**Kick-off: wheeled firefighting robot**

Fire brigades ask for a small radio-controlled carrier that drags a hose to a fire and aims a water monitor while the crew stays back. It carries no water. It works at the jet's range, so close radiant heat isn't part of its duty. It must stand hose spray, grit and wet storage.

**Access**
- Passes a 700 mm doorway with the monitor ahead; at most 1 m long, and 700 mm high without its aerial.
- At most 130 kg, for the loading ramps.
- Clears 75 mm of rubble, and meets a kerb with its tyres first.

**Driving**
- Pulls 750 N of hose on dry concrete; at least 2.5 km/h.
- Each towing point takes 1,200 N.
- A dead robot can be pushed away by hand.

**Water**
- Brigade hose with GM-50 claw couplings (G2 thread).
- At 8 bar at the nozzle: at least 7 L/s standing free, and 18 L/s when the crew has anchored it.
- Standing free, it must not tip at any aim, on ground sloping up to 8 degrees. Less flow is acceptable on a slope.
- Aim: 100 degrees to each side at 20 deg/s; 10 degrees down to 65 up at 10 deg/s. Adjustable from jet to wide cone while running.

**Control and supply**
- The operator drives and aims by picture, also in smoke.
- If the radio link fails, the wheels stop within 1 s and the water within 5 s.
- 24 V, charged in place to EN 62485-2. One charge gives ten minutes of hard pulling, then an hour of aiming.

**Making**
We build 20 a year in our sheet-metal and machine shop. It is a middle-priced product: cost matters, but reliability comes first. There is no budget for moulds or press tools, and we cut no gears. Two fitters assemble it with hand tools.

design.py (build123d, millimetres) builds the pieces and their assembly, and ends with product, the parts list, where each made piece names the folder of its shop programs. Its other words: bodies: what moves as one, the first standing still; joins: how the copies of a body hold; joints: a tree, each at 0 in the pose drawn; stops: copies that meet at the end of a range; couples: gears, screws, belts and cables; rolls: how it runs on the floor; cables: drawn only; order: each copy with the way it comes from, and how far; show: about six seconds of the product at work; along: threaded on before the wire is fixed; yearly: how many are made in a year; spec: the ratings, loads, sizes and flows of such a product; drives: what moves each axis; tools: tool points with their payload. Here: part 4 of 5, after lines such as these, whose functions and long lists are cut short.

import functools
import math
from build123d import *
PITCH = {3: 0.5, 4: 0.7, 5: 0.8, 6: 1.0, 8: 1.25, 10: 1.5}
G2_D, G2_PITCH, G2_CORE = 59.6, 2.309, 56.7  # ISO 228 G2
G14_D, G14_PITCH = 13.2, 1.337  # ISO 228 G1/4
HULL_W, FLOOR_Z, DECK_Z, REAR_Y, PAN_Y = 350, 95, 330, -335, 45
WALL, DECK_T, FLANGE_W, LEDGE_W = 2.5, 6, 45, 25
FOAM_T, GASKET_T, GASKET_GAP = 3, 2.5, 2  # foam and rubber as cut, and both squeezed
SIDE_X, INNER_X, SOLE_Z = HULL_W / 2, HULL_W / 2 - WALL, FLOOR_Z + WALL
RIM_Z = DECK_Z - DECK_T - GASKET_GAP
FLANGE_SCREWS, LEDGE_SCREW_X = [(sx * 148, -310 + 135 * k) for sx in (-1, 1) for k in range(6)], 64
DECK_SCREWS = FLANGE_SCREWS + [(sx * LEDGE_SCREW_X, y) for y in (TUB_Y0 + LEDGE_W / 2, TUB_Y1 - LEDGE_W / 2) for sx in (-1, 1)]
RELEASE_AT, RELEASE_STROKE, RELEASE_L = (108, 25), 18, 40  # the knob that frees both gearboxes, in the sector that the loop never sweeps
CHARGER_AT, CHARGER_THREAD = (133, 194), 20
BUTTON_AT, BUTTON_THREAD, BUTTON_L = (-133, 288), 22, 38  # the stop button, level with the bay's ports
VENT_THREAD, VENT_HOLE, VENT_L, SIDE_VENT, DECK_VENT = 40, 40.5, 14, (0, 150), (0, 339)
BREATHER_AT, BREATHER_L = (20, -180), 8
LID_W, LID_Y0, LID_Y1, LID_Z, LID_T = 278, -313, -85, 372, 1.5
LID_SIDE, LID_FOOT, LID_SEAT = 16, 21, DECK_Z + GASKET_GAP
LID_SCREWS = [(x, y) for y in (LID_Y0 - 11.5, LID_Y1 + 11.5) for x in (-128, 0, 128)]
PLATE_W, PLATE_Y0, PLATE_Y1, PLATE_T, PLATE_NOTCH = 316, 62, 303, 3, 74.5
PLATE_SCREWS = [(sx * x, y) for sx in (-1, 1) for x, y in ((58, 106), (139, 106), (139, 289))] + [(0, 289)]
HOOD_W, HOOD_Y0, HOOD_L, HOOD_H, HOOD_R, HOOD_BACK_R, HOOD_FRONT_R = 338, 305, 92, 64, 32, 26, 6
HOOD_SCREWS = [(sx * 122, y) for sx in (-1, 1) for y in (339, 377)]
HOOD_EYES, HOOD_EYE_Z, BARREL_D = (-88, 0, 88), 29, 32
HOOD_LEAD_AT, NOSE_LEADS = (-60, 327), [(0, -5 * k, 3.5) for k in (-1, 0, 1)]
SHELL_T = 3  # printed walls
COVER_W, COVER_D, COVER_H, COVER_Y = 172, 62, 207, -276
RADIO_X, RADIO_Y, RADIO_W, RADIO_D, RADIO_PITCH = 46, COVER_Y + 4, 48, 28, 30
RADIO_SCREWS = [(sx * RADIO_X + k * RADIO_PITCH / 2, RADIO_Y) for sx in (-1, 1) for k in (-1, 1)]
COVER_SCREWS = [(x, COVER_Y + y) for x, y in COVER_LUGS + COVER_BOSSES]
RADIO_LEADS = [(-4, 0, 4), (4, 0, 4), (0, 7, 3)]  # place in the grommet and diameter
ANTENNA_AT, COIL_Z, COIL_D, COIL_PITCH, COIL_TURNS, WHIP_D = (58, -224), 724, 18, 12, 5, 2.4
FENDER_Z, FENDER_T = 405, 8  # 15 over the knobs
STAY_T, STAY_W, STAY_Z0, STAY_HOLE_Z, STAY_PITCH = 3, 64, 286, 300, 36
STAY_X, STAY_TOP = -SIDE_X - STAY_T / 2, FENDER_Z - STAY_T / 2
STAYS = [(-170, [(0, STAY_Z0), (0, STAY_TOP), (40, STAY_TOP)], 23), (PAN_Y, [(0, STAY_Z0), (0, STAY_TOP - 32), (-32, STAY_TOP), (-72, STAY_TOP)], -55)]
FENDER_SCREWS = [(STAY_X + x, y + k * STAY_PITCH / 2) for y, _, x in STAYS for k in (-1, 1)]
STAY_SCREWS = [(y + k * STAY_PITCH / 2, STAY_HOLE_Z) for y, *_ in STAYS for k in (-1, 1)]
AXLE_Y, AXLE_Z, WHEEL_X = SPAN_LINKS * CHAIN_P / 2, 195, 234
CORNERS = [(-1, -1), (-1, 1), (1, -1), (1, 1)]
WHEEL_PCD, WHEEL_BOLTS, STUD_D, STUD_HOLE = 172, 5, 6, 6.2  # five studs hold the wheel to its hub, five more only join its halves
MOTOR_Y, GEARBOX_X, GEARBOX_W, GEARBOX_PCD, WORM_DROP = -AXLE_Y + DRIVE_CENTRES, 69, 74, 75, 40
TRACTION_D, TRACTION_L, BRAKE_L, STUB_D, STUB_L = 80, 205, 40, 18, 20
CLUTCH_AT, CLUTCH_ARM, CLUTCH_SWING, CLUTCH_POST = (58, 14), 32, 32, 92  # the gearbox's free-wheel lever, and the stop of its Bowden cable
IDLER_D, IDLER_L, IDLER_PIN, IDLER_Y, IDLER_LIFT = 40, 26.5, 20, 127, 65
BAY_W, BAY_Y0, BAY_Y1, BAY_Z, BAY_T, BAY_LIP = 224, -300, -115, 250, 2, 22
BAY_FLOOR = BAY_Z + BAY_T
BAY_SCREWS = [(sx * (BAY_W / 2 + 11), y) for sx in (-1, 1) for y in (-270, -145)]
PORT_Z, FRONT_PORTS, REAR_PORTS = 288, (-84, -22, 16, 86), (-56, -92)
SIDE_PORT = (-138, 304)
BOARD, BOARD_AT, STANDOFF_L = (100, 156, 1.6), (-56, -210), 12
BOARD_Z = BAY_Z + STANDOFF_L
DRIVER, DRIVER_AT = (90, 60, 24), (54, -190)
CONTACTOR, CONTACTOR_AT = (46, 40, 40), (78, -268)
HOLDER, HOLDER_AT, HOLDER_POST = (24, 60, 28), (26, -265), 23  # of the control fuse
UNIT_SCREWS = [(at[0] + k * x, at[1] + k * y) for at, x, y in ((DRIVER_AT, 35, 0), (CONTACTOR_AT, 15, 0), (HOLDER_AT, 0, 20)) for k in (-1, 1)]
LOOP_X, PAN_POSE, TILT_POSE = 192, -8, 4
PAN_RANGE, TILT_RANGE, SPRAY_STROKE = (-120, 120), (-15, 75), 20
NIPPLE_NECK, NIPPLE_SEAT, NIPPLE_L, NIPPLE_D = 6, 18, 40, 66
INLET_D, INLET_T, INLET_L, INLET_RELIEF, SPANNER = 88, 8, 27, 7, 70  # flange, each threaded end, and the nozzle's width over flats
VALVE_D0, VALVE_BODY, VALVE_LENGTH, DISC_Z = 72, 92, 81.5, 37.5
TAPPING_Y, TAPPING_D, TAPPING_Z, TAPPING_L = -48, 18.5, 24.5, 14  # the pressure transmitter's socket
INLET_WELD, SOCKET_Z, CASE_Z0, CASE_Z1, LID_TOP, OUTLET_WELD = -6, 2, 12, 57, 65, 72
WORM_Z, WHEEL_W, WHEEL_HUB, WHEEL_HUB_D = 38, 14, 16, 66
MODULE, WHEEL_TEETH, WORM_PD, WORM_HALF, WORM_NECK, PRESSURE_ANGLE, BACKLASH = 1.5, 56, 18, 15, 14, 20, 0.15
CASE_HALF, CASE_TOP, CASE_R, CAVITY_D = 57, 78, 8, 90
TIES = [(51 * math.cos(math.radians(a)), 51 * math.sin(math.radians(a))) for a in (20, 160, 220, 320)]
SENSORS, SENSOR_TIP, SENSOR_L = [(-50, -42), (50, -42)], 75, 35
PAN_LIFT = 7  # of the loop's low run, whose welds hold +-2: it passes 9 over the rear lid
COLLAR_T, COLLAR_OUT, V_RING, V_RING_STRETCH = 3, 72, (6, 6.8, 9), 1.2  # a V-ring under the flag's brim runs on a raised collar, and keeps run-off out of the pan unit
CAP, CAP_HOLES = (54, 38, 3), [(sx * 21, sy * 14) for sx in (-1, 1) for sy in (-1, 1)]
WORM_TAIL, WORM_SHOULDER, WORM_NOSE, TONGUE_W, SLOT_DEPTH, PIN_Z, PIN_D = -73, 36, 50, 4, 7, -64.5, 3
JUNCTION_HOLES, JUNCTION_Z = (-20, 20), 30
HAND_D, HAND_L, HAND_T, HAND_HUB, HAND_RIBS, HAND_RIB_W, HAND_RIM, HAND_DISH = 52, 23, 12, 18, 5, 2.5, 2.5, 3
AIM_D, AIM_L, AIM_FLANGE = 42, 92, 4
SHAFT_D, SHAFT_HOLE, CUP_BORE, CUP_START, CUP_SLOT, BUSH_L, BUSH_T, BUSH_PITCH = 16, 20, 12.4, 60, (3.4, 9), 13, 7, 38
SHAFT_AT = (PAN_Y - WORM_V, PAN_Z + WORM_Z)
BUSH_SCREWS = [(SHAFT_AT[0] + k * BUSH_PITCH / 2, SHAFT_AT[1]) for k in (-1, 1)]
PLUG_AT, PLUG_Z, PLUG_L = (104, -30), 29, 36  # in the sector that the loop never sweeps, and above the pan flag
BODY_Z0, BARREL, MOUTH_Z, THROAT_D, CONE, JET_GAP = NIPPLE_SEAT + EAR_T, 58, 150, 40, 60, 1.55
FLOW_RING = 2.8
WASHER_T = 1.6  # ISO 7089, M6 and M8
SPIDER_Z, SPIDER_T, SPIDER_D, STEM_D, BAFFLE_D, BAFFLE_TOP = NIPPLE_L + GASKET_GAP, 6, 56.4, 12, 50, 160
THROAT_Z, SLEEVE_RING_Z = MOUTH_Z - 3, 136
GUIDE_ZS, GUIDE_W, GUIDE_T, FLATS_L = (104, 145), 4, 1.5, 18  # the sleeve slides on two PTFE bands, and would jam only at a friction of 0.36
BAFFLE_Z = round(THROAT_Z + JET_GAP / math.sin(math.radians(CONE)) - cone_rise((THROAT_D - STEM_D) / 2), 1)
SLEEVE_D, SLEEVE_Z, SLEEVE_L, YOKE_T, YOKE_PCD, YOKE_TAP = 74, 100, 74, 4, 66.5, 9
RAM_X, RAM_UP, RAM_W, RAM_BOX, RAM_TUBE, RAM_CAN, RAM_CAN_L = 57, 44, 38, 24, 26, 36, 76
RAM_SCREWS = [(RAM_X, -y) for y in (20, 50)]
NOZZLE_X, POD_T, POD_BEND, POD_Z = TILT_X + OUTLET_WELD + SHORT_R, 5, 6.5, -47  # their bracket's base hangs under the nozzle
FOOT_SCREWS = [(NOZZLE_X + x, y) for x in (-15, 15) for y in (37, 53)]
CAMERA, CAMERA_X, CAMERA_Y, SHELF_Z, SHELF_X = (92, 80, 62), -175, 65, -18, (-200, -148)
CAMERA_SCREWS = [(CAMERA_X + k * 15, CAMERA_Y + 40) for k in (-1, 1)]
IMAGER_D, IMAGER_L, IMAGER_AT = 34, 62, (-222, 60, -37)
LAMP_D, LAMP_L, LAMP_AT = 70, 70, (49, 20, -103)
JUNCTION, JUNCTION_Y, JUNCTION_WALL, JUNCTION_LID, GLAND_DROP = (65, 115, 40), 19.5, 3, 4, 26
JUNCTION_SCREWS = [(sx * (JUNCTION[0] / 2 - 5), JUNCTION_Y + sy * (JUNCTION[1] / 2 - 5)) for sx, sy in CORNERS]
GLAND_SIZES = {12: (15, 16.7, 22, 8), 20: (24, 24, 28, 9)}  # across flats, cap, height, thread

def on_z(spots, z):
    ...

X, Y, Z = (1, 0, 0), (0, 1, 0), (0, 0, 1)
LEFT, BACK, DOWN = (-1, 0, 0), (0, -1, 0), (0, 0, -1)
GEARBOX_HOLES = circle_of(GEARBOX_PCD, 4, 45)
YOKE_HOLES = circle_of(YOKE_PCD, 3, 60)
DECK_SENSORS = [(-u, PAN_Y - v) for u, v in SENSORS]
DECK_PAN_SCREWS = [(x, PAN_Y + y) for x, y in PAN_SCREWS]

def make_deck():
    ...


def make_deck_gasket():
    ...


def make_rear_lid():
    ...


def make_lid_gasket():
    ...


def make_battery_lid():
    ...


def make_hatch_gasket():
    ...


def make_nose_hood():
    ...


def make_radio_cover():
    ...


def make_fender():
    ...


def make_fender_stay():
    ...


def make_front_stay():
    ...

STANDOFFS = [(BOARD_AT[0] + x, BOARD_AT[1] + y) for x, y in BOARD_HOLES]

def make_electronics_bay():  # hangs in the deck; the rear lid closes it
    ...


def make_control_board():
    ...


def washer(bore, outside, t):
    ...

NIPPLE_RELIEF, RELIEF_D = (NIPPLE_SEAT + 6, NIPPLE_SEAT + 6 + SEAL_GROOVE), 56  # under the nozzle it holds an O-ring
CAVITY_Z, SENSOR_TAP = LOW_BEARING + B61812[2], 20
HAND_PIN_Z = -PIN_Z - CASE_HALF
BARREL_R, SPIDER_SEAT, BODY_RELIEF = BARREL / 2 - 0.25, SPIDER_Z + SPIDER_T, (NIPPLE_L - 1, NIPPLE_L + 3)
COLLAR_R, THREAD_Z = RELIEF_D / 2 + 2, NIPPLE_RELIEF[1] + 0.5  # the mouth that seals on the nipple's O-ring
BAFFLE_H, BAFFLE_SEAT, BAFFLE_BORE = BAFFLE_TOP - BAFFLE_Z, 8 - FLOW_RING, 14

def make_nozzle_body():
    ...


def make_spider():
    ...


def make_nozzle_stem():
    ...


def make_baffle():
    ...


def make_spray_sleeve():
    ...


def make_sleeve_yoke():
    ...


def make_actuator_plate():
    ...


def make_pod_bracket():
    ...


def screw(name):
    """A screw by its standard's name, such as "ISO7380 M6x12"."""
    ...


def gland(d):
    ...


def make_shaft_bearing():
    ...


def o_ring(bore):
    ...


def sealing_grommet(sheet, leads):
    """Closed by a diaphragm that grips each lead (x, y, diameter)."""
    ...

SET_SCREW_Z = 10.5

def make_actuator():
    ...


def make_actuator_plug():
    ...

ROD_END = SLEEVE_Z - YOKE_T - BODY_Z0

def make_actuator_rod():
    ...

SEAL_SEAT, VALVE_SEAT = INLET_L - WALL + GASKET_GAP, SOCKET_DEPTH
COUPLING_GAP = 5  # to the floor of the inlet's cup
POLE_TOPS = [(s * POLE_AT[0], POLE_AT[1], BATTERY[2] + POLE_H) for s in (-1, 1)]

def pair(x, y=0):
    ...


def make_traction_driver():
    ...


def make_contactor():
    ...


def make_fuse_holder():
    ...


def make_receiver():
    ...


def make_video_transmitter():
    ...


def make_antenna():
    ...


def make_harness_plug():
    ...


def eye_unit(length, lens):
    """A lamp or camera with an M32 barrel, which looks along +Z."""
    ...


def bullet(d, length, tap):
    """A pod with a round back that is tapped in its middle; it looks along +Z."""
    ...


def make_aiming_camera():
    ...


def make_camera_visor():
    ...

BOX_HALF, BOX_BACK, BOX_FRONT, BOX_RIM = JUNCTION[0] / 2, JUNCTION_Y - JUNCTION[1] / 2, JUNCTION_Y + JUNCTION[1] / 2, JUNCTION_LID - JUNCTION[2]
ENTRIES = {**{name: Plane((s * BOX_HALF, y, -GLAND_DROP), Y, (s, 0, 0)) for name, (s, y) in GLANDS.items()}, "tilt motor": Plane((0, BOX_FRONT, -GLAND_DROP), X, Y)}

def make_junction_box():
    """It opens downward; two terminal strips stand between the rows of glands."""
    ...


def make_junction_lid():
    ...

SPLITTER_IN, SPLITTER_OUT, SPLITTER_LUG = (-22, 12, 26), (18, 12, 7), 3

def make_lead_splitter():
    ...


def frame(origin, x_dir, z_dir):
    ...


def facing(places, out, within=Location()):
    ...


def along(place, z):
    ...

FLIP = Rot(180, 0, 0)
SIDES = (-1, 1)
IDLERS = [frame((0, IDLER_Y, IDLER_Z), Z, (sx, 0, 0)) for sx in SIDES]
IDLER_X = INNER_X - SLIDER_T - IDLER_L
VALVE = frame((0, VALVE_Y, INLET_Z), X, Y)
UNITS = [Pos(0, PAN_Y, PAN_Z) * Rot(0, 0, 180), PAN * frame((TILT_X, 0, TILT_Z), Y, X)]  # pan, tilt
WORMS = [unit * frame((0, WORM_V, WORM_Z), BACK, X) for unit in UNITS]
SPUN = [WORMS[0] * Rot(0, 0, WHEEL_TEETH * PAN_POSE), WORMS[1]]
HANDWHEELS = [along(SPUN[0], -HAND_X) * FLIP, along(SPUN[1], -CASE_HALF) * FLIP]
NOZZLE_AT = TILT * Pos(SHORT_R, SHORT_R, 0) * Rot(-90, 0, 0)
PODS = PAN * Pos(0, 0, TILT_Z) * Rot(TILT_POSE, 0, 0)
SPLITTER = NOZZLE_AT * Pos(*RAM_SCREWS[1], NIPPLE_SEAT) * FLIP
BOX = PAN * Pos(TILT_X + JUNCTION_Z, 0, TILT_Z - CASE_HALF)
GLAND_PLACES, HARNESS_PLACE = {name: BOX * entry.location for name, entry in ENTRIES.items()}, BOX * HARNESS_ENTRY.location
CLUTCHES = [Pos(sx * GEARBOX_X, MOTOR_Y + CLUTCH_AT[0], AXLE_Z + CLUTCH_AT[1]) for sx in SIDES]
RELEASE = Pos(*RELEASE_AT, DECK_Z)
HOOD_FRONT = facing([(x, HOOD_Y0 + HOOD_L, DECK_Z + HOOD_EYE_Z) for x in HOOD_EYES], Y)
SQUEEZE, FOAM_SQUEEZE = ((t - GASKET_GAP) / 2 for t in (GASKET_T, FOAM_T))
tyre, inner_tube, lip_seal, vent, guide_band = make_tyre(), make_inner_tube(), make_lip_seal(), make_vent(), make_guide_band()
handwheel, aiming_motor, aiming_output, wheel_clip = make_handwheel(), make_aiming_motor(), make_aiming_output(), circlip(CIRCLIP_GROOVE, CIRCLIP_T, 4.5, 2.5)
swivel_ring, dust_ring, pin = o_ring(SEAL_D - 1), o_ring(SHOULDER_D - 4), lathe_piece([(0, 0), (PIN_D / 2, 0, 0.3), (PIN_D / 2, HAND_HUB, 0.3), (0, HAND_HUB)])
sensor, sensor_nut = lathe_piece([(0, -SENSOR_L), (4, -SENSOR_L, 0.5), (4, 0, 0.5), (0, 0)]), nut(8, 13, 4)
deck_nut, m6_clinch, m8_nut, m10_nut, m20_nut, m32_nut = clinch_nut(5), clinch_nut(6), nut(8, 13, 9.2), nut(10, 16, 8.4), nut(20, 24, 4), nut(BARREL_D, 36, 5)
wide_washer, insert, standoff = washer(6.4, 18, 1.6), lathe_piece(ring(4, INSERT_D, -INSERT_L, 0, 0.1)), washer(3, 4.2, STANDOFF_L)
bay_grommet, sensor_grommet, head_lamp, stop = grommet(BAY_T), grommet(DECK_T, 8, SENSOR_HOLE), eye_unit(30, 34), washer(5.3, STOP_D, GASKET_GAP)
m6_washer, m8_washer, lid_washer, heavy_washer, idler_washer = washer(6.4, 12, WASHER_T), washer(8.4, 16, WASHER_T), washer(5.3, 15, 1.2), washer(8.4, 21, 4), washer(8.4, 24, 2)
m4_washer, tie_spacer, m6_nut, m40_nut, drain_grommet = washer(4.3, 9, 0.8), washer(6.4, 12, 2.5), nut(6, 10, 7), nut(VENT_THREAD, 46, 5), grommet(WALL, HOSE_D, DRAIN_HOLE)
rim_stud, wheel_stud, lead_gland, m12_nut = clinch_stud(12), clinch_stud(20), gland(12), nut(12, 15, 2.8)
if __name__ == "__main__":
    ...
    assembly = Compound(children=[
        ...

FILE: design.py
        frame((SIDE_X, *SHAFT_AT), Y, X) * make_shaft_bearing(),  # Shaft bearing-1
        *[p * screw("ISO7380 M5x12") for p in facing([(SIDE_X + BUSH_T, y, z) for y, z in BUSH_SCREWS], X)],  # Bearing screw
        *[p * handwheel for p in HANDWHEELS],  # Handwheel
        *[p * frame((-HAND_HUB / 2, 0, HAND_PIN_Z), Y, X) * pin for p in HANDWHEELS],  # Handwheel pin
        SPUN[0] * frame((-HAND_HUB / 2, 0, PIN_Z), Y, X) * pin,  # Worm pin-1
        along(WORMS[0], CASE_HALF) * aiming_motor,  # Pan motor-1
        along(WORMS[1], CASE_HALF) * aiming_motor,  # Tilt motor-1
        along(SPUN[0], CASE_HALF) * aiming_output,  # Pan output-1
        along(WORMS[1], CASE_HALF) * aiming_output,  # Tilt output-1
        *[w * Pos(x, y, CASE_HALF + AIM_FLANGE) * screw("ISO7380 M4x10") for w in WORMS for x, y in CAP_HOLES],  # Motor screw
        *[u * Pos(x, y, SENSOR_TIP + lift) * sensor for u, lift in zip(UNITS, (PAN_LIFT, 0)) for x, y in SENSORS],  # Limit switch
        *[u * Pos(x, y, CASE_Z1) * sensor_nut for u in UNITS for x, y in SENSORS],  # Limit switch nut
        *[UNITS[0] * Pos(x, y, SOCKET_Z - 2.5) * tie_spacer for x, y in TIES],  # Tie spacer
        *[UNITS[0] * Pos(x, y, SOCKET_Z - 2.5) * FLIP * screw("ISO4762 M6x65") for x, y in TIES],  # Pan tie bolt
        *[Pos(x, y, DECK_Z + COLLAR_T) * screw("ISO7380 M6x16") for x, y in DECK_PAN_SCREWS],  # Pan screw

        *[UNITS[1] * Pos(x, y, SOCKET_Z - WASHER_T) * m6_washer for x, y in TIES],  # Tie washer
        *[UNITS[1] * Pos(x, y, SOCKET_Z - WASHER_T) * FLIP * screw("ISO4762 M6x65") for x, y in TIES],  # Tilt tie bolt
        along(NOZZLE_AT, sum(NIPPLE_RELIEF) / 2) * o_ring(RELIEF_D),  # Nozzle O-ring-1
        along(NOZZLE_AT, BAFFLE_Z + BAFFLE_SEAT) * washer(6.4, STEM_D, FLOW_RING),  # Flow ring-1
        NOZZLE_AT * make_nozzle_body(),  # Nozzle body-1
        along(NOZZLE_AT, SPIDER_Z) * make_spider(),  # Spider-1
        along(NOZZLE_AT, SPIDER_SEAT) * make_nozzle_stem(),  # Nozzle stem-1
        along(NOZZLE_AT, BAFFLE_Z) * make_baffle(),  # Baffle-1
        *[p * screw("ISO4762 M6x16") for p in (along(NOZZLE_AT, SPIDER_Z) * FLIP, along(NOZZLE_AT, BAFFLE_Z + BAFFLE_SEAT + FLOW_RING))],  # Stem screw
        along(NOZZLE_AT, SLEEVE_RING_Z) * o_ring(BARREL - 4),  # Sleeve O-ring-1
        *[along(NOZZLE_AT, z - GUIDE_W / 2) * guide_band for z in GUIDE_ZS],  # Guide band
        along(NOZZLE_AT, SLEEVE_Z) * make_spray_sleeve(),  # Spray sleeve-1
        along(NOZZLE_AT, SLEEVE_Z - YOKE_T) * make_sleeve_yoke(),  # Sleeve yoke-1
        *[p * screw("ISO7380 M4x10") for p in facing(on_z(YOKE_HOLES, SLEEVE_Z - YOKE_T), DOWN, NOZZLE_AT)],  # Yoke screw
        along(NOZZLE_AT, NIPPLE_SEAT) * make_actuator_plate(),  # Actuator plate-1
        NOZZLE_AT * Pos(RAM_X, 0, BODY_Z0) * make_actuator(),  # Spray actuator-1
        NOZZLE_AT * Pos(RAM_X, 0, BODY_Z0) * make_actuator_plug(),  # Actuator plug-1
        NOZZLE_AT * Pos(RAM_X, 0, BODY_Z0) * make_actuator_rod(),  # Actuator rod-1
        NOZZLE_AT * Pos(RAM_X, 0, SLEEVE_Z) * screw("ISO7380 M6x12"),  # Rod screw-1
        NOZZLE_AT * Pos(*RAM_SCREWS[0], NIPPLE_SEAT) * FLIP * screw("ISO7380 M4x10"),  # Actuator screw-1
        SPLITTER * make_lead_splitter(),  # Lead splitter-1
        along(SPLITTER, SPLITTER_LUG) * screw("ISO7380 M4x12"),  # Splitter screw-1
        PODS * make_pod_bracket(),  # Pod bracket-1
        *[p * screw("ISO7380 M5x10") for p in facing(on_z(FOOT_SCREWS, POD_Z - POD_T), DOWN, PODS)],  # Bracket screw
        PODS * Pos(CAMERA_X, CAMERA_Y, SHELF_Z) * make_aiming_camera(),  # Aiming camera-1
        PODS * Pos(CAMERA_X, CAMERA_Y, SHELF_Z) * make_camera_visor(),  # Camera visor-1
        *[p * screw("ISO7380 M4x12") for p in facing(on_z(CAMERA_SCREWS, SHELF_Z - POD_T), DOWN, PODS) + [along(PODS * frame(IMAGER_AT, X, BACK), POD_T)]],  # Pod screw
        PODS * frame(IMAGER_AT, X, Y) * bullet(IMAGER_D, IMAGER_L, 4),  # Thermal imager-1
        PODS * frame(LAMP_AT, X, Y) * bullet(LAMP_D, LAMP_L, 6),  # Work lamp-1
        along(PODS * frame(LAMP_AT, X, BACK), POD_T) * screw("ISO7380 M6x12"),  # Lamp screw-1
        BOX * make_junction_box(),  # Junction box-1
        *[p * screw("ISO7380 M4x10") for p in facing([(0, y, -JUNCTION_WALL) for y in JUNCTION_HOLES], DOWN, BOX)],  # Junction screw
        *[p * lead_gland for p in GLAND_PLACES.values()],  # Lead gland
        *[along(p, -JUNCTION_WALL) * FLIP * m12_nut for p in GLAND_PLACES.values()],  # Gland nut
        HARNESS_PLACE * gland(20),  # Harness gland-1
        along(BOX, BOX_RIM) * make_junction_lid(),  # Junction lid-1
        *[p * screw("ISO7380 M4x10") for p in facing(on_z(JUNCTION_SCREWS, -JUNCTION[2]), DOWN, BOX)],  # Junction lid screw
        Pos(0, 0, RIM_Z - FOAM_SQUEEZE) * make_deck_gasket(),  # Deck gasket-1
        Pos(0, 0, DECK_Z - DECK_T) * make_deck(),  # Deck-1
        *[Pos(x, y, DECK_Z) * screw("ISO10642 M5x14") for x, y in DECK_SCREWS],  # Deck screw
        Pos(*PLUG_AT, DECK_Z) * make_harness_plug(),  # Harness plug-1
        Pos(*HOOD_LEAD_AT, DECK_Z - DECK_T) * sealing_grommet(DECK_T, NOSE_LEADS),  # Deck grommet-1
        *[Pos(x, y, DECK_Z - DECK_T) * sensor_grommet for x, y in DECK_SENSORS],  # Switch grommet
        *[Pos(*at) * stop for at in on_z(DECK_SCREWS, RIM_Z) + on_z(PLATE_SCREWS + LID_SCREWS, DECK_Z)],  # Gasket stop
        Pos(0, 0, DECK_Z) * make_nose_hood(),  # Nose hood-1
        *[p * insert for p in facing(on_z(COVER_SCREWS, LID_Z), DOWN)],  # Insert
        *[Pos(x, y, DECK_Z + HOOD_H) * m4_washer for x, y in HOOD_SCREWS],  # Hood washer
        *[Pos(x, y, DECK_Z + HOOD_H + 0.8) * screw("ISO4762 M4x70") for x, y in HOOD_SCREWS],  # Hood screw
        *[p * head_lamp for p in HOOD_FRONT[0::2]],  # Head lamp
        HOOD_FRONT[1] * eye_unit(30, 16),  # Driving camera-1
        *[along(p, -SHELL_T) * FLIP * m32_nut for p in HOOD_FRONT],  # Barrel nut
        Pos(0, 0, DECK_Z - FOAM_SQUEEZE) * make_hatch_gasket(),  # Hatch gasket-1
        Pos(0, 0, LID_SEAT) * make_battery_lid(),  # Battery lid-1
        *[Pos(x, y, LID_SEAT + PLATE_T) * screw("ISO7380 M5x12") for x, y in PLATE_SCREWS],  # Hatch screw
        Location() * make_electronics_bay(),  # Electronics bay-1
        *[Pos(x, y, DECK_Z + BAY_T) * screw("ISO7380 M5x8") for x, y in BAY_SCREWS],  # Bay screw
        *[p * bay_grommet for p in facing([(x, BAY_Y1, PORT_Z) for x in FRONT_PORTS], BACK) + facing([(x, BAY_Y0, PORT_Z) for x in REAR_PORTS], Y) + facing([(BAY_W / 2, *SIDE_PORT)], LEFT)],  # Bay grommet
        *[Pos(x, y, BAY_Z) * standoff for x, y in STANDOFFS],  # Standoff
        Pos(*BOARD_AT, BOARD_Z) * make_control_board(),  # Control board-1
        *[Pos(x, y, BOARD_Z + BOARD[2]) * screw("ISO7380 M3x6") for x, y in STANDOFFS],  # Board screw
        Pos(*DRIVER_AT, BAY_FLOOR) * make_traction_driver(),  # Traction driver-1
        Pos(*CONTACTOR_AT, BAY_FLOOR) * make_contactor(),  # Contactor-1
        Pos(*HOLDER_AT, BAY_FLOOR) * make_fuse_holder(),  # Control fuse-1
        *[p * screw("ISO7380 M4x8") for p in facing(on_z(UNIT_SCREWS, BAY_Z), DOWN)],  # Unit screw
        Pos(0, 0, DECK_Z - FOAM_SQUEEZE) * make_lid_gasket(),  # Lid gasket-1
        Location() * make_rear_lid(),  # Rear lid-1
        *[Pos(x, y, LID_SEAT + LID_T) * lid_washer for x, y in LID_SCREWS],  # Lid washer
        *[Pos(x, y, LID_SEAT + LID_T + 1.2) * screw("ISO4017 M5x12") for x, y in LID_SCREWS],  # Lid bolt
        Pos(0, COVER_Y, LID_Z) * make_radio_cover(),  # Radio cover-1
        Pos(-RADIO_X, RADIO_Y, LID_Z) * make_receiver(),  # Receiver-1
        Pos(RADIO_X, RADIO_Y, LID_Z) * make_video_transmitter(),  # Video transmitter-1
        *[p * screw("ISO7380 M4x8") for p in facing(on_z(RADIO_SCREWS + COVER_SCREWS, LID_Z - LID_T), DOWN)],  # Radio screw
        Pos(0, RADIO_Y, LID_Z - LID_T) * sealing_grommet(LID_T, RADIO_LEADS),  # Lid grommet-1
        Pos(*ANTENNA_AT, LID_Z) * make_antenna(),  # Antenna-1
        Pos(*ANTENNA_AT, LID_Z - LID_T) * FLIP * m10_nut,  # Antenna nut-1
        Pos(STAY_X, STAYS[0][0], 0) * make_fender_stay(),  # Fender stay-1
        Pos(STAY_X, STAYS[1][0], 0) * make_front_stay(),  # Front stay-1
        *[p * screw("ISO7380 M6x10") for p in facing([(-SIDE_X - STAY_T, y, z) for y, z in STAY_SCREWS], LEFT)],  # Stay screw
        Pos(0, 0, FENDER_Z) * make_fender(),  # Fender-1
        *[Pos(x, y, FENDER_Z + FENDER_T) * wide_washer for x, y in FENDER_SCREWS],  # Fender washer
        *[Pos(x, y, FENDER_Z + FENDER_T + 1.6) * screw("ISO7380 M6x16") for x, y in FENDER_SCREWS],  # Fender screw
    ])


# ---------------------------------------------------------------- the product
RED, WHITE, BLACK, DARK, STEEL, ALLOY = "#c21f30 paint", "#ecebe2 paint", "#1c1e22 paint", "#1c1e22 anodised", "stainless steel", "aluminium"
S235, DC01, INOX, AL, AL_SHEET, EPDM = "mild steel S235", "steel DC01", "stainless steel 304", "aluminium 6061-T6", "aluminium 5052-H32", "rubber EPDM"


def made(material, finish, *names, **more):
    return {name: {"folder": name.lower().replace(" ", "_"), "material": material, "finish": finish, **more} for name in names}


def standard(what, *names, **more):
    return {name: {"bought": what, **more} for name in names}


stainless = functools.partial(standard, material=INOX)


def unit(name, what, material, finish, grams, *threads, **more):
    return {name: {"bought": what, "material": material, "finish": finish, "grams": grams, **({"threads": list(threads)} if threads else {}), **more}}


def thread(d, start, way, length, male=False, pitch=None):
    return {"male": male, "d": d, "pitch": pitch or PITCH[d], "from": list(start), "to": [a + b * length for a, b in zip(start, way)]}


def tapped(d, places, way, length):
    return [thread(d, p, way, length) for p in places]


TRACTION = "DC motor 24 V 500 W 3000 rpm with worm gear 30:1, free-wheel clutch on its output and spring-applied brake 24 V 10 W"
PAN_MOTOR, TILT_MOTOR = (f"DC motor 42 mm 24 V {watts} W 3000 rpm with planetary gear {ratio}:1 and Hall encoder, IP65" for watts, ratio in ((40, 14), (30, 27)))
ACTUATOR = "lead screw actuator 24 V 12 W, 300 N, stroke 20, with end switches and angle plug, IP66"
COUPLING = "fire hose claw coupling GM-50, G2 female, with blank cap GZ-50"
TYRE, CAMERA_UNIT = "off-road tyre 2.50-10, 390 over its knobs, with inner tube", "zoom camera 12 V 4 W, serial control, IP67, with sun visor"
SWITCH_UNIT, SWIVEL_BEARING = "sealed rocker switch 24 V 16 A, snap-in", "thin-section ball bearing 61812-2RS, 60 x 78 x 10"
AXLE_BEARING, CHARGER_UNIT = "ball bearing 6305-2RS, 25 x 62 x 17", "panel socket, 2 recessed poles, 24 V 10 A, IP67, with sealing cap"
RELEASE_UNIT = "pull knob with twist lock and two Bowden cables, M20 bulkhead, sealed, stroke 18"
STOP_UNIT = "latching mushroom stop button 40 mm, turned to release, M22 x 1.5, two break contacts 24 V 3 A, IP67"
SPRING_PIN = "coiled spring pin ISO 8750, 3 x 18"
VALVE_UNIT = "butterfly valve DN50 PN16, G2 female x 54 plain end, EPDM seat, with modulating actuator 24 V 15 W that shuts without power, IP67"

PIECES = {
    **made(S235, RED, "Tub", "Rear wall", "Front wall", "Ledge", "Tow eye", "Battery tray", "Battery rail", "Axle post"),
    **made(AL_SHEET, RED, "Deck"),
    **made(AL, ALLOY, "Axle housing"),
    **made(DC01, RED, "Rear lid", "Inlet cup"),
    **made(AL_SHEET, "#9a9ca3 paint", "Battery lid"),
    **made(AL_SHEET, ALLOY, "Electronics bay"),
    **made(AL_SHEET, "#39424f paint", "Pod bracket"),
    **made(EPDM, "black rubber", "Pipe seal"),
    **made("foam", "black foam", "Deck gasket", "Lid gasket", "Hatch gasket"),  # closed-cell EPDM
    **made("PA12", RED, "Nose hood"),
    **made("PA12", WHITE, "Radio cover"),
    **made("acrylic", "clear", "Fender"),
    **made("FR4", "green plastic", "Control board"),
    **made(S235, "zinc steel", "Battery stop", "Fender stay", "Front stay", "Inner spacer", "Outer spacer", "End washer", "Left motor mount", "Right motor mount", "Tensioner slider"),
    **made("steel C45", "blackened steel", "Rear axle", "Front axle"),
    **made(S235, WHITE, "Hub boss", "Hub star"),
    **made(DC01, WHITE, "Outer rim", "Inner rim"),
    **made("acetal (POM)", "white plastic", "Chain tensioner"),
    **made(INOX, STEEL, "Feed tube", "Pipe ring", "Loop ring", "Loop tube", "Pan socket", "Spindle", "Pan spindle", "Pan flag", "Pan collar", "Pan shaft", "Tilt flag"),
    **made(INOX, STEEL, "Spider", "Nozzle stem", "Baffle", "Sleeve yoke", "Actuator plate", "Tensioner sleeve"),
    **made(INOX, BLACK, "Tilt socket"),
    **made(INOX, STEEL, "Pipe nipple", threads=[thread(G2_D, (0, 0, NIPPLE_L), DOWN, NIPPLE_L - NIPPLE_RELIEF[1], True, G2_PITCH)]),
    **made(INOX, STEEL, "Inlet nipple", threads=[thread(G2_D, (0, 0, s * (INLET_T / 2 + INLET_L)), (0, 0, -s), INLET_L - INLET_RELIEF, True, G2_PITCH) for s in SIDES]),
    **made(AL, ALLOY, "Nozzle body", threads=[thread(G2_D, (0, 0, THREAD_Z), Z, BODY_RELIEF[0] - THREAD_Z, False, G2_PITCH)]),
    **made(AL, ALLOY, "Spray sleeve", "Handwheel"),
    **made(AL, DARK, "Gear case", threads=[thread(8, p, DOWN, SENSOR_TAP, pitch=1) for p in on_z(SENSORS, CASE_Z1)]),
    **made(AL, DARK, "Pan cover", "Tilt cover", "Worm cap", "Tilt cap"),
    **made("alloy steel 42CrMo4", "steel", "Worm"),
    # Every screw goes in with medium thread lock, which also seals it; not drawn
    **standard("CLINCH M5", "Deck nut", "Bearing nut"), **standard("CLINCH M6", "Stay nut", "Tray nut"), **standard("STANDOFF M3x12", "Standoff"), **standard("INSERT M4x8", "Insert"),
    **standard("ISO4032 M10", "Antenna nut"), **standard("ISO7040 M8", "Tensioner nut"), **stainless("ISO4035 M8x1", "Limit switch nut"),
    **standard("STUD M6x12", "Rim stud", finish=WHITE), **standard("STUD M6x20", "Wheel stud", finish=WHITE), **standard("ISO7040 M6", "Rim nut", "Wheel nut"),
    **stainless("ISO7089 M8", "Housing washer", "Slider washer"), **stainless("ISO7089 M6", "Tie washer", "Stop washer"), **stainless("ISO7089 M4", "Hood washer"),
    **stainless("ISO4017 M8x20", "Housing bolt"), **stainless("ISO4017 M10x20", "Axle bolt"), **stainless("ISO4017 M8x35", "Tensioner bolt"), **stainless("ISO4017 M5x12", "Lid bolt"),
    **stainless("ISO7380 M10x20", "Wheel screw"), **standard("ISO7380 M8x16", "Mount screw", finish="zinc steel"), **standard("ISO10642 M6x16", "Gearbox screw"), **stainless("ISO4017 M6x20", "Fuse bolt"),
    **stainless("ISO7380 M6x10", "Floor screw", "Stay screw"), **stainless("ISO7380 M6x12", "Rod screw", "Lamp screw"), **stainless("ISO7380 M6x16", "Fender screw", "Pan screw"),
    **stainless("ISO4762 M6x65", "Pan tie bolt", "Tilt tie bolt"), **stainless("ISO7380 M5x12", "Hatch screw", "Bearing screw"), **stainless("ISO4762 M4x70", "Hood screw"),
    **stainless("ISO7380 M5x10", "Inlet screw", "Bracket screw"), **stainless("ISO10642 M6x25", "Loop screw"), **stainless("ISO4762 M6x8", "Stop screw"), **stainless("ISO4762 M4x8", "Clip screw"),
    **stainless("ISO7380 M4x10", "Cap screw", "Motor screw", "Yoke screw", "Actuator screw", "Junction screw", "Junction lid screw"), **stainless("ISO7380 M4x12", "Splitter screw", "Pod screw"),
    **standard("ISO7380 M4x8", "Unit screw", "Radio screw"), **stainless("ISO7380 M5x8", "Bay screw"), **standard("ISO7380 M3x6", "Board screw"),
    **stainless("ISO10642 M5x14", "Deck screw"), **stainless("ISO4762 M6x16", "Stem screw"), **standard("ISO4026 M6x6", "Set screw"),
    **stainless("ISO2338 6x14", "Stop pin"), **unit("Handwheel pin", SPRING_PIN, "stainless spring steel 301", STEEL, 0.8), **unit("Worm pin", SPRING_PIN, "stainless spring steel 301", STEEL, 0.8),
    **unit("Axle bearing outer ring", AXLE_BEARING, "bearing steel 100Cr6", "steel", 165), **unit("Axle bearing inner ring", AXLE_BEARING, "bearing steel 100Cr6", "steel", 65),
    # The worm's bearings are sealed ones (2RS), and its case is packed with grease
    **standard("BEARING 6001", "Thrust bearing outer ring", "Thrust bearing inner ring"),
    **standard("BEARING 6901", "Worm bearing outer ring", "Worm bearing inner ring"),
    **standard("ORING 54x2.5", "Swivel O-ring", "Sleeve O-ring", material="rubber NBR"), **standard("ORING 62x2.5", "Dust O-ring", material="rubber NBR"),
    **standard("ORING 56x2.5", "Nozzle O-ring", material="rubber NBR"),
    **unit("Swivel bearing outer ring", SWIVEL_BEARING, "bearing steel 100Cr6", "steel", 65),
    **unit("Swivel bearing inner ring", SWIVEL_BEARING, "bearing steel 100Cr6", "steel", 40),
    **unit("Worm wheel", "throated worm wheel, module 1.5, 56 teeth, for a single-start worm of 18, spun-cast CuSn12, bored 60.1 with keyway", "phosphor bronze", "bronze", 350),
    **unit("Shaft bearing", "self-aligning flanged plain bearing for a 12 mm shaft, with seal", "PA6-GF30", "black plastic", 12),
    **unit("Guide band", "PTFE rod guide ring 4 x 1.5, split", "PTFE", "#6b5a45 plastic", 3, flexible=True),
    **unit("Cable tie", "cable tie 200 x 4.8", "PA6", "black plastic", 1.2, flexible=True),
    **unit("Lip seal", "radial shaft seal 35 x 47 x 7, DIN 3760", "rubber NBR", "black rubber", 12),
    **unit("Circlip", "circlip DIN 471 60 x 2", "spring steel", "blackened steel", 13, flexible=True),
    **unit("Worm circlip", "circlip DIN 471 12 x 1", "spring steel", "blackened steel", 0.5, flexible=True),
    **unit("Pan seal", "V-ring VA-95, fitted 9 wide", "rubber NBR", "black rubber", 12), **unit("Flow ring", "spacer ring 6.4 x 12 x 3, faced to 2.8", INOX, STEEL, 1.8),
    **unit("Battery strap", "polyester webbing strap 38 x 1.2, 1 m long, with cam buckle, 2.5 kN", "fabric", "black fabric", 130),
    **unit("Hub key", "parallel key DIN 6885 A 8 x 7 x 22", "steel C45", "steel", 9), **unit("Front key", "parallel key DIN 6885 A 8 x 7 x 18", "steel C45", "steel", 7),
    **unit("Rear key", "parallel key DIN 6885 A 8 x 7 x 40", "steel C45", "steel", 17), **unit("Wheel key", "parallel key DIN 6885 A 5 x 5 x 16", "steel C45", "steel", 3),
    **unit("Lid washer", "wide washer ISO 7093 for M5", INOX, STEEL, 1.5), **unit("Fender washer", "wide washer ISO 7093 for M6", INOX, STEEL, 3),
    **unit("Tensioner washer", "wide washer ISO 7093 for M8", INOX, STEEL, 6), **unit("Tie spacer", "spacer ring 6.4 x 12 x 2.5", INOX, STEEL, 1.6),
    **unit("Slider bolt", "cup square bolt DIN 603 M8 x 25", INOX, STEEL, 17, thread(8, (0, 0, -25), Z, 19, True)),
    **unit("Vent", "splash-proof vent M40 x 1.5, 6 cm2 free", "PA6", "black plastic", 22, thread(VENT_THREAD, (0, 0, 0), DOWN, VENT_L, True, 1.5)),
    **unit("Vent nut", "panel nut M40 x 1.5", "PA6", "black plastic", 4, thread(VENT_THREAD, (0, 0, 0), Z, 5, pitch=1.5)),
    **unit("Breather", "membrane vent M12 x 1.5 with O-ring, IP69K", "PA6", "black plastic", 3, thread(12, (0, 0, 0), DOWN, BREATHER_L, True, 1.5)),
    **standard("panel nut M12 x 1.5", "Breather nut", "Gland nut", material="brass C360", finish="nickel", grams=2, threads=[thread(12, (0, 0, 0), Z, 2.8, pitch=1.5)]),
    **unit("Socket nut", "panel nut M20 x 1.5", "brass C360", "nickel", 6, thread(20, (0, 0, 0), Z, 4, pitch=1.5)),
    **unit("Barrel nut", "panel nut M32 x 1.5", "brass C360", "nickel", 13, thread(BARREL_D, (0, 0, 0), Z, 5, pitch=1.5)),
    **unit("Mount washer", "heavy washer DIN 7349 for M8", S235, "zinc steel", 9), **unit("Gasket stop", "spacer ring 5.3 x 10 x 2", INOX, STEEL, 0.9),
    **unit("Drain grommet", "rubber drain grommet for a 10 mm hole", EPDM, "black rubber", 0.4),
    **unit("Deck grommet", "diaphragm grommet for a 30 mm hole in 6 mm plate", EPDM, "black rubber", 4), **unit("Bay grommet", "rubber grommet 24 x 30 x 2", EPDM, "black rubber", 3),
    **unit("Lid grommet", "diaphragm grommet for a 30 mm hole in 1.5 mm sheet", EPDM, "black rubber", 3), **unit("Switch grommet", "rubber grommet 8 x 11 x 6", EPDM, "black rubber", 0.5),
    **unit("Link sprocket", "sprocket 08B-1, 16 teeth, hub turned to 48 x 22, bore 25 with keyway", "steel C45", "blackened steel", 290),
    **unit("Drive sprocket", "sprocket 08B-1, 28 teeth, hub turned to 48 x 22, bore 25 with keyway", "steel C45", "blackened steel", 680),
    **unit("Motor sprocket", "sprocket 08B-1, 12 teeth, hub turned to 32 x 20, bore 18 with keyway", "steel C45", "blackened steel", 130, thread(6, (0, STUB_D / 2, SET_SCREW_Z), Y, 7)),
    **unit("Link chain", "roller chain 08B-1, 88 links", "steel C45", "blackened steel", 770), **unit("Drive chain", "roller chain 08B-1, 36 links", "steel C45", "blackened steel", 315),
    **unit("Tyre", TYRE, "rubber NR", "#1d1f24 rubber", 1450), **unit("Inner tube", TYRE, "rubber", "black rubber", 330),
    **unit("Traction motor", TRACTION, "aluminium A380", "dark grey paint", 5200, *[t for s in SIDES for t in tapped(6, [(s * GEARBOX_W / 2, y, z) for y, z in GEARBOX_HOLES], (-s, 0, 0), 12)]),
    **unit("Traction output", TRACTION, "steel C45", "steel", 800), **unit("Clutch lever", TRACTION, "steel C45", "zinc steel", 15),
    **unit("Release housing", RELEASE_UNIT, "brass C360", "nickel", 80, thread(20, (0, 0, 0), DOWN, 13, True, 1.5)), **unit("Release knob", RELEASE_UNIT, "PA6", "black plastic", 11),
    **unit("Battery", "sealed lead-acid battery 12 V 33 Ah with a grip in each end", "ABS", "dark grey plastic", 10200, *tapped(6, POLE_TOPS, DOWN, 10)),
    **unit("Long elbow", "weld elbow 90 deg, 54 x 2, R70", INOX, STEEL, 285), **unit("Short elbow", "weld elbow 90 deg, 54 x 2, R50", INOX, STEEL, 205),
    **unit("Hose coupling", COUPLING, "aluminium A356", "#a9a89e aluminium", 300, thread(G2_D, (0, 0, COUPLING_GAP), Z, SEAL_SEAT - GASKET_GAP - COUPLING_GAP, pitch=G2_PITCH)),
    **unit("Blank cap", COUPLING, "aluminium A356", "#a9a89e aluminium", 300),
    **unit("Water valve", VALVE_UNIT, "stainless steel 316", STEEL, 2500, thread(G2_D, (0, 0, 0), Z, VALVE_SEAT - GASKET_GAP, pitch=G2_PITCH)), **unit("Valve disc", VALVE_UNIT, "stainless steel 316", STEEL, 120),
    **unit("Pipe coupling", "axially restrained pipe clamp coupling for 54 mm tube, PN16, with EPDM sleeve and two screws", INOX, STEEL, 480),
    **unit("Weld socket", "weld-on half socket G1/4", INOX, STEEL, 15, thread(G14_D, (0, 0, 0), Z, TAPPING_L, pitch=G14_PITCH)),
    **unit("Pressure transmitter", "pressure transmitter 0 to 16 bar, G1/4 with seal, 5 V, 0.5 to 4.5 V out, IP67", INOX, STEEL, 70, thread(G14_D, (0, 0, 0), DOWN, 12, True, G14_PITCH)),
    **unit("Hose barb", "hose barb M5 for a 4 mm hose", INOX, STEEL, 3, thread(5, (0, 0, 0), DOWN, 5, True)), **unit("Leak hose", "rubber hose 4 x 6", EPDM, "black rubber", 3),
    **unit("Pan motor", PAN_MOTOR, "aluminium A380", ALLOY, 500), **unit("Pan output", PAN_MOTOR, "steel C45", "steel", 20),
    **unit("Tilt motor", TILT_MOTOR, "aluminium A380", ALLOY, 540), **unit("Tilt output", TILT_MOTOR, "steel C45", "steel", 20),
    **unit("Limit switch", "inductive proximity switch M8 x 1, 3 mm range, 12 V NPN normally open, IP67", INOX, STEEL, 12, thread(8, (0, 0, 0), DOWN, SENSOR_L, True, 1)),
    **unit("Spray actuator", ACTUATOR, "aluminium A380", ALLOY, 420, *tapped(4, [(0, y, 0) for _, y in RAM_SCREWS], Z, 9)),
    **unit("Actuator rod", ACTUATOR, INOX, STEEL, 45, thread(6, (0, 0, ROD_END), DOWN, 12)), **unit("Actuator plug", ACTUATOR, "PA6", "black plastic", 8),
    **unit("Aiming camera", CAMERA_UNIT, "aluminium A380", "#2a2f36 paint", 380, *tapped(4, [(x - CAMERA_X, y - CAMERA_Y, 0) for x, y in CAMERA_SCREWS], Z, 9)),
    **unit("Camera visor", CAMERA_UNIT, AL_SHEET, "#565c64 paint", 30),
    **unit("Thermal imager", "thermal imager 12 V 1.5 W, IP67", AL, ALLOY, 90, thread(4, (0, 0, 0), Z, 9)),
    **unit("Work lamp", "LED work lamp 24 V 10 W, IP67", "aluminium A380", ALLOY, 240, thread(6, (0, 0, 0), Z, 9)),
    **unit("Head lamp", "LED lamp 24 V 5 W, M32 barrel, IP67", AL, ALLOY, 60, thread(BARREL_D, (0, 0, 0), DOWN, 30, True, 1.5)),
    **unit("Driving camera", "camera 12 V 2 W, M32 barrel, IP67", AL, DARK, 60, thread(BARREL_D, (0, 0, 0), DOWN, 30, True, 1.5)),
    **unit("Junction box", "die-cast junction box 115 x 65 x 40 with two 20-way terminal strips, holed for its glands, IP67", "aluminium A380", "#2a2d33 paint", 260, *tapped(4, on_z(JUNCTION_SCREWS, BOX_RIM), Z, 9)),
    **unit("Junction lid", "die-cast lid 115 x 65 with its cord seal, IP67", "aluminium A380", "#2a2d33 paint", 60),
    **standard("GLAND M12", "Lead gland", finish="black plastic"),
    **unit("Harness gland", "cable gland M20 x 1.5 for 7 to 13 mm, IP68", "PA6", "black plastic", 11, thread(20, (0, 0, 0), DOWN, GLAND_SIZES[20][3], True, 1.5)),
    **unit("Lead splitter", "moulded Y-splitter with fixing lug, 4 cores to 2 x 2, IP67", "TPU", "black plastic", 14),
    **unit("Harness plug", "round bulkhead socket with keyed angle plug, 16 poles 5 A, IP67", AL, DARK, 45, thread(20, (0, 0, 0), DOWN, 13, True, 1.5)),
    **unit("Traction driver", "two-channel DC motor driver 24 V, 2 x 32 A, current limit set to 39 A, with heat sink", AL, DARK, 250, *tapped(4, on_z(pair(35), 0), Z, 9)),
    **unit("Contactor", "DC contactor 100 A, coil 24 V 3 W", "PBT-GF30 V0", "black plastic", 190, *tapped(4, on_z(pair(15), 0), Z, 9)),
    **unit("Main fuse", "battery terminal fuse 80 A 58 V, with its insulating bush", "PBT-GF30 V0", "black plastic", 20),
    **unit("Control fuse", "covered holder with two M5 studs and a blade fuse 10 A 58 V", "PBT-GF30 V0", "black plastic", 45, *tapped(4, on_z(pair(0, 20), 0), Z, 9)),
    **unit("Receiver", "radio control receiver 5 V 0.5 W", "ABS", "black plastic", 80, *tapped(4, on_z(pair(RADIO_PITCH / 2), 0), Z, 9)),
    **unit("Video transmitter", "video transmitter 12 V 4 W with three inputs, chosen by serial command, and stub aerial", AL, ALLOY, 130, *tapped(4, on_z(pair(RADIO_PITCH / 2), 0), Z, 9)),
    **unit("Antenna", "collinear whip antenna 433 MHz with M10 base", "stainless spring steel 301", STEEL, 70, thread(10, (0, 0, 0), DOWN, 12, True)),
    **unit("Main switch", SWITCH_UNIT, "PA6", "black plastic", 14), **unit("Switch rocker", SWITCH_UNIT, "PC", "#e08a1e plastic", 2),
    **unit("Stop switch", STOP_UNIT, "PA6", "#e3b51c plastic", 30, thread(BUTTON_THREAD, (0, 0, 0), DOWN, 12, True, 1.5)), **unit("Stop button", STOP_UNIT, "PA6", "#c21f30 plastic", 10),
    **unit("Button nut", "panel nut M22 x 1.5", "brass C360", "nickel", 8, thread(BUTTON_THREAD, (0, 0, 0), Z, 4, pitch=1.5)),
    **unit("Charging socket", CHARGER_UNIT, "PA6", "black plastic", 15, thread(CHARGER_THREAD, (0, 0, 0), DOWN, 16, True, 1.5)), **unit("Socket cap", CHARGER_UNIT, EPDM, "black rubber", 2),
}


def copies(name, *numbers):
    return [f"{name}-{k}" for k in numbers or (1,)]


def share(name, k, each):
    """The k-th lot of that many copies."""
    return copies(name, *range(each * (k - 1) + 1, each * k + 1))


def first(*names):
    return [f"{name}-1" for name in names]


def kth(k, *names):
    return [f"{name}-{k}" for name in names]


def spot(place, *point):
    return [round(v, 3) for v in (place * Pos(*point)).position]


def aim(place, way):
    return [round(b - a, 6) for a, b in zip(place.position, (place * Pos(*way)).position)]


def axle_pieces(k):
    """The axle of the k-th corner, its sprocket key and its sprockets."""
    side = (k + 1) // 2
    return (f"Rear axle-{side}", f"Rear key-{side}", [f"Link sprocket-{k}", f"Drive sprocket-{side}"]) if k % 2 else (f"Front axle-{side}", f"Front key-{side}", [f"Link sprocket-{k}"])


def wheel_body(k):
    shaft, feather, sprockets = axle_pieces(k)
    return [shaft, feather, *sprockets, *kth(k, "Hub key", "Hub boss", "Hub star", "Outer rim", "Inner rim", "Tyre", "Inner tube", "Axle bolt", "Wheel screw"),
            *[c for name in ("Rim stud", "Rim nut", "Wheel stud", "Wheel nut") for c in share(name, k, WHEEL_BOLTS)],
            *[c for name in ("Axle bearing inner ring", "Inner spacer", "End washer") for c in share(name, k, 2)]]


def ledge_nuts(k):
    return share("Deck nut", len(FLANGE_SCREWS) // 2 + k, 2)


def rotor(k):
    return [SPINDLES[k - 1], *kth(k, "Dust O-ring", "Circlip", "Wheel key", "Worm wheel"), *share("Swivel bearing inner ring", k, 2)]


def worm_body(k):
    return [*kth(k, "Worm", "Thrust bearing inner ring", "Worm bearing inner ring", "Handwheel", "Handwheel pin"), f"{SWIVELS[k - 1]} output-1"]


WHEEL_NAMES, SIDE_NAMES, SWIVELS = ["left rear wheel", "left front wheel", "right rear wheel", "right front wheel"], ["left", "right"], ["Pan", "Tilt"]
SPINDLES, CAPS = first("Pan spindle", "Spindle"), first("Worm cap", "Tilt cap")
LOOP = ["Pan flag-1", "Long elbow-2", "Loop tube-1", "Long elbow-3", "Loop ring-1", "Short elbow-1", "Tilt socket-1"]
FEED = first("Weld socket", "Feed tube", "Long elbow", "Pipe ring", "Pan socket")
OUTLET = ["Spindle-1", "Short elbow-2", "Pipe nipple-1", "Actuator plate-1"]

BODIES = {
    "hull": ["Tub-1"],
    **{name: wheel_body(k) for k, name in enumerate(WHEEL_NAMES, 1)},
    **{f"{side} motor": kth(k, "Traction output", "Motor sprocket", "Set screw") for k, side in enumerate(SIDE_NAMES, 1)},
    **{f"{side} roller": kth(k, "Chain tensioner") for k, side in enumerate(SIDE_NAMES, 1)},
    **{f"{side} clutch": kth(k, "Clutch lever") for k, side in enumerate(SIDE_NAMES, 1)},
    "release": ["Release knob-1"],
    "valve disc": ["Valve disc-1"],
    "pan worm": [*worm_body(1), *first("Worm circlip", "Worm pin", "Pan shaft")],
    "loop": [*rotor(1), *LOOP, "Pipe seal-4", *kth(2, "Gear case", "Swivel O-ring", "Thrust bearing outer ring", "Worm bearing outer ring"),
             *share("Loop screw", 1, 4), *[c for name in ("Stop washer", "Stop screw", "Clip screw") for c in share(name, 1, 2)],
             *first("Stop pin", "Pan seal", "Cable tie", "Tilt cap", "Tilt cover", "Tilt motor", "Junction box", "Junction lid", "Harness gland"), "Socket nut-4",
             *[c for name in ("Swivel bearing outer ring", "Limit switch", "Limit switch nut") for c in share(name, 2, 2)],
             *share("Cap screw", 2, 4), *share("Motor screw", 2, 4), *share("Tie washer", 1, 4), *share("Tilt tie bolt", 1, 4),
             *share("Junction screw", 1, 2), *share("Junction lid screw", 1, 4), *share("Lead gland", 1, len(ENTRIES)), *share("Gland nut", 1, len(ENTRIES))],
    "tilt worm": worm_body(2),
    "nozzle": [*rotor(2), *OUTLET[1:], "Pipe seal-2", *first("Nozzle O-ring", "Flow ring", "Tilt flag", "Nozzle body", "Spider", "Nozzle stem", "Baffle", "Sleeve O-ring", "Spray actuator", "Actuator plug"),
               *share("Guide band", 1, 2), *share("Stem screw", 1, 2), *share("Bracket screw", 1, 4), *share("Pod screw", 1, 3),
               *first("Actuator screw", "Lead splitter", "Splitter screw", "Pod bracket", "Aiming camera", "Camera visor", "Thermal imager", "Work lamp", "Lamp screw")],
    "sleeve": [*first("Spray sleeve", "Sleeve yoke", "Actuator rod", "Rod screw"), *share("Yoke screw", 1, 3)],
}

JOINS = [
    # MIG seams on the hull; a 4 mm fillet on the outer side only of each hub; the tray's legs are stitch welded.
    # Axle housings, inlet nipple, pan cover, pan collar, junction box and radio cover are screwed down on a bead of sealant, which isn't drawn
    *[["Tub-1", c, "weld"] for c in first("Rear wall", "Front wall", "Battery tray") + copies("Ledge", 1, 2) + copies("Tow eye", 1, 2) + share("Axle post", 1, 4)],
    ["Inlet cup-1", "Rear wall-1", "weld"], ["Ledge-1", "Rear wall-1", "weld"], ["Ledge-2", "Front wall-1", "weld"], *[["Battery tray-1", c, "weld"] for c in copies("Battery rail", 1, 2)],
    *[[f"Hub boss-{k}", f"Hub star-{k}", "weld"] for k in range(1, 5)],
    # TIG welds along the waterway
    *[[a, b, "weld"] for run in (FEED, LOOP, OUTLET) for a, b in zip(run, run[1:])],
    ["Tilt flag-1", "Short elbow-2", "weld"], *[["Pipe coupling-1", c, "clamp"] for c in first("Water valve", "Feed tube")],
    ["Leak hose-1", "Hose barb-1", "press"], ["Socket cap-1", "Charging socket-1", "press"], ["Cable tie-1", "Loop ring-1", "tie"], *[[c, "Nozzle body-1", "snap"] for c in share("Guide band", 1, 2)],
    *[[c, "Tub-1", "press"] for c in share("Deck nut", 1, len(FLANGE_SCREWS)) + share("Stay nut", 1, 4) + share("Bearing nut", 1, 2)],
    *[[c, f"Ledge-{k}", "press"] for k in (1, 2) for c in ledge_nuts(k)],
    *[[c, f"Outer rim-{k}", "press"] for k in range(1, 5) for name in ("Rim stud", "Wheel stud") for c in share(name, k, WHEEL_BOLTS)],
    *[[c, stay, "press"] for k, stay in enumerate(first("Fender stay", "Front stay"), 3) for c in share("Stay nut", k, 2)], *[[c, "Battery tray-1", "press"] for c in share("Tray nut", 1, 2)],
    *[["Battery strap-1", c, "tie"] for c in first("Battery tray") + copies("Battery", 1, 2)],
    *[[c, "Electronics bay-1", "press"] for c in share("Standoff", 1, len(STANDOFFS))],
    # The knurled inserts are pressed in hot
    *[[c, "Radio cover-1", "press"] for c in share("Insert", 1, 4)],
    *[[c, f"Axle housing-{k}", "press"] for k in range(1, 5) for c in [f"Lip seal-{k}", *share("Axle bearing outer ring", k, 2)]],
    *[[c, axle_pieces(k)[0], "press"] for k in range(1, 5) for c in share("Axle bearing inner ring", k, 2)],
    # It is the air, at 1 bar, that presses the beads onto the rims
    *[[f"Tyre-{k}", f"{half} rim-{k}", "press"] for k in range(1, 5) for half in ("Inner", "Outer")],
    *[[c, SPINDLES[k - 1], "press"] for k in (1, 2) for c in share("Swivel bearing inner ring", k, 2)],
    *[[f"Circlip-{k}", SPINDLES[k - 1], "snap"] for k in (1, 2)], ["Worm circlip-1", "Worm-1", "snap"],
    ["Stop pin-1", "Pan spindle-1", "press"], ["Worm pin-1", "Worm-1", "press"], ["Handwheel pin-1", "Pan shaft-1", "press"], ["Handwheel pin-2", "Worm-2", "press"],
    *[[c, f"Worm-{k}", "press"] for k in (1, 2) for c in kth(k, "Thrust bearing inner ring", "Worm bearing inner ring")],
    *[[c, f"Gear case-{k}", "press"] for k in (1, 2) for c in [*kth(k, "Thrust bearing outer ring", "Worm bearing outer ring"), f"Swivel bearing outer ring-{2 * k - 1}"]],
    *[[f"Swivel bearing outer ring-{2 * k}", f"{name} cover-1", "press"] for k, name in enumerate(SWIVELS, 1)],
    ["Main switch-1", "Rear wall-1", "snap"],
]


def hinge(name, on, moves, place, way=Z, **more):
    return {"name": name, "type": "hinge", "on": on, "moves": moves, "at": spot(place, 0, 0, 0), "axis": aim(place, way), **more}


JOINTS = [
    *[hinge(name, "hull", name, Pos(sx * WHEEL_X, sy * AXLE_Y, AXLE_Z), LEFT) for name, (sx, sy) in zip(WHEEL_NAMES, CORNERS)],
    *[hinge(f"{side} motor", "hull", f"{side} motor", Pos(sx * GEARBOX_X, MOTOR_Y, AXLE_Z), LEFT) for side, sx in zip(SIDE_NAMES, SIDES)],
    *[hinge(f"{side} roller", "hull", f"{side} roller", along(place, IDLER_X + IDLER_L / 2)) for side, place in zip(SIDE_NAMES, IDLERS)],
    # Pulled and turned, the knob holds both clutches open: the wheels roll free of worm gears and brakes
    {"name": "release", "type": "slide", "on": "hull", "moves": "release", "at": spot(RELEASE, 0, 0, 0), "axis": list(Z), "range": [0, RELEASE_STROKE], "holds_by": first("Release knob", "Release housing")},
    *[hinge(f"{side} clutch", "hull", f"{side} clutch", place, LEFT, range=[0, CLUTCH_SWING]) for side, place in zip(SIDE_NAMES, CLUTCHES)],
    hinge("valve", "hull", "valve disc", along(VALVE, DISC_Z), X, range=[0, 90]),
    hinge("pan", "hull", "loop", along(UNITS[0], WORM_Z), range=[a - PAN_POSE for a in PAN_RANGE]),
    hinge("pan worm", "hull", "pan worm", WORMS[0]),
    hinge("tilt", "loop", "nozzle", along(UNITS[1], WORM_Z), range=[a - TILT_POSE for a in TILT_RANGE]),
    hinge("tilt worm", "loop", "tilt worm", WORMS[1]),
    {"name": "spray", "type": "slide", "on": "nozzle", "moves": "sleeve", "at": spot(NOZZLE_AT, 0, 0, SLEEVE_Z), "axis": aim(NOZZLE_AT, Z), "range": [-SPRAY_STROKE, 0]},
]
COUPLES = [
    *[{"follows": f"{side} front wheel", "drive": f"{side} rear wheel", "between": copies("Link sprocket", 2 * k, 2 * k - 1), "belt": f"Link chain-{k}"} for k, side in enumerate(SIDE_NAMES, 1)],
    *[{"follows": f"{side} motor", "drive": f"{side} rear wheel", "between": kth(k, "Motor sprocket", "Drive sprocket"), "belt": f"Drive chain-{k}"} for k, side in enumerate(SIDE_NAMES, 1)],
    *[{"follows": f"{side} clutch", "drive": "release", "ratio": CLUTCH_SWING / RELEASE_STROKE, "cable": True} for side in SIDE_NAMES],
    *[{"follows": f"{name} worm", "drive": name, "ratio": WHEEL_TEETH, "between": kth(k, "Worm", "Worm wheel")} for k, name in enumerate(("pan", "tilt"), 1)],
]
DRIVES = [
    # 1.6 N m x 30 x 28 / 12 at 72 per cent, the peak by the driver's current limit; 43 rpm are 3.1 km/h, and both sides pull 820 N
    *[{"joint": f"{side} rear wheel", "by": kth(k, "Traction motor", "Traction output"), "rated": 80, "peak": 120, "speed": 257, "brake": True} for k, side in enumerate(SIDE_NAMES, 1)],
    # Pan 0.127 N m x 14 x 56 at 35 per cent, tilt 0.095 N m x 27 x 56 at 32 per cent, the peaks by the bridges' current limits; the worms lock themselves
    {"joint": "pan", "by": first("Pan motor", "Pan output"), "rated": 35, "peak": 50, "speed": 23},
    {"joint": "tilt", "by": first("Tilt motor", "Tilt output"), "rated": 45, "peak": 55, "speed": 12},
    {"joint": "spray", "by": first("Spray actuator", "Actuator rod"), "rated": 300, "peak": 400, "speed": 5},
    {"joint": "valve", "by": first("Water valve", "Valve disc"), "rated": 12, "peak": 15, "speed": 30},  # 3 s from open to shut, against water hammer
]


# ---------------------------------------------------------------- order of assembly
def put(names, way=None, travel=30, **more):
    names = [names] if isinstance(names, str) else names
    return {"put": names, **({"from": list(way), "travel": travel} if way else {}), **more}


def from_above(names, side, last):
    """Down through the middle of the open tub, across to its side, and home along last."""
    return put(names, path=[last, [-70 * side, 0, 0], [0, 0, 240]])


def group(name, *steps):
    return {"group": name, "steps": list(steps)}


def bearing(name, k):
    return kth(k, f"{name} bearing outer ring", f"{name} bearing inner ring")


def scaled(way, length):
    return [v * length for v in way]
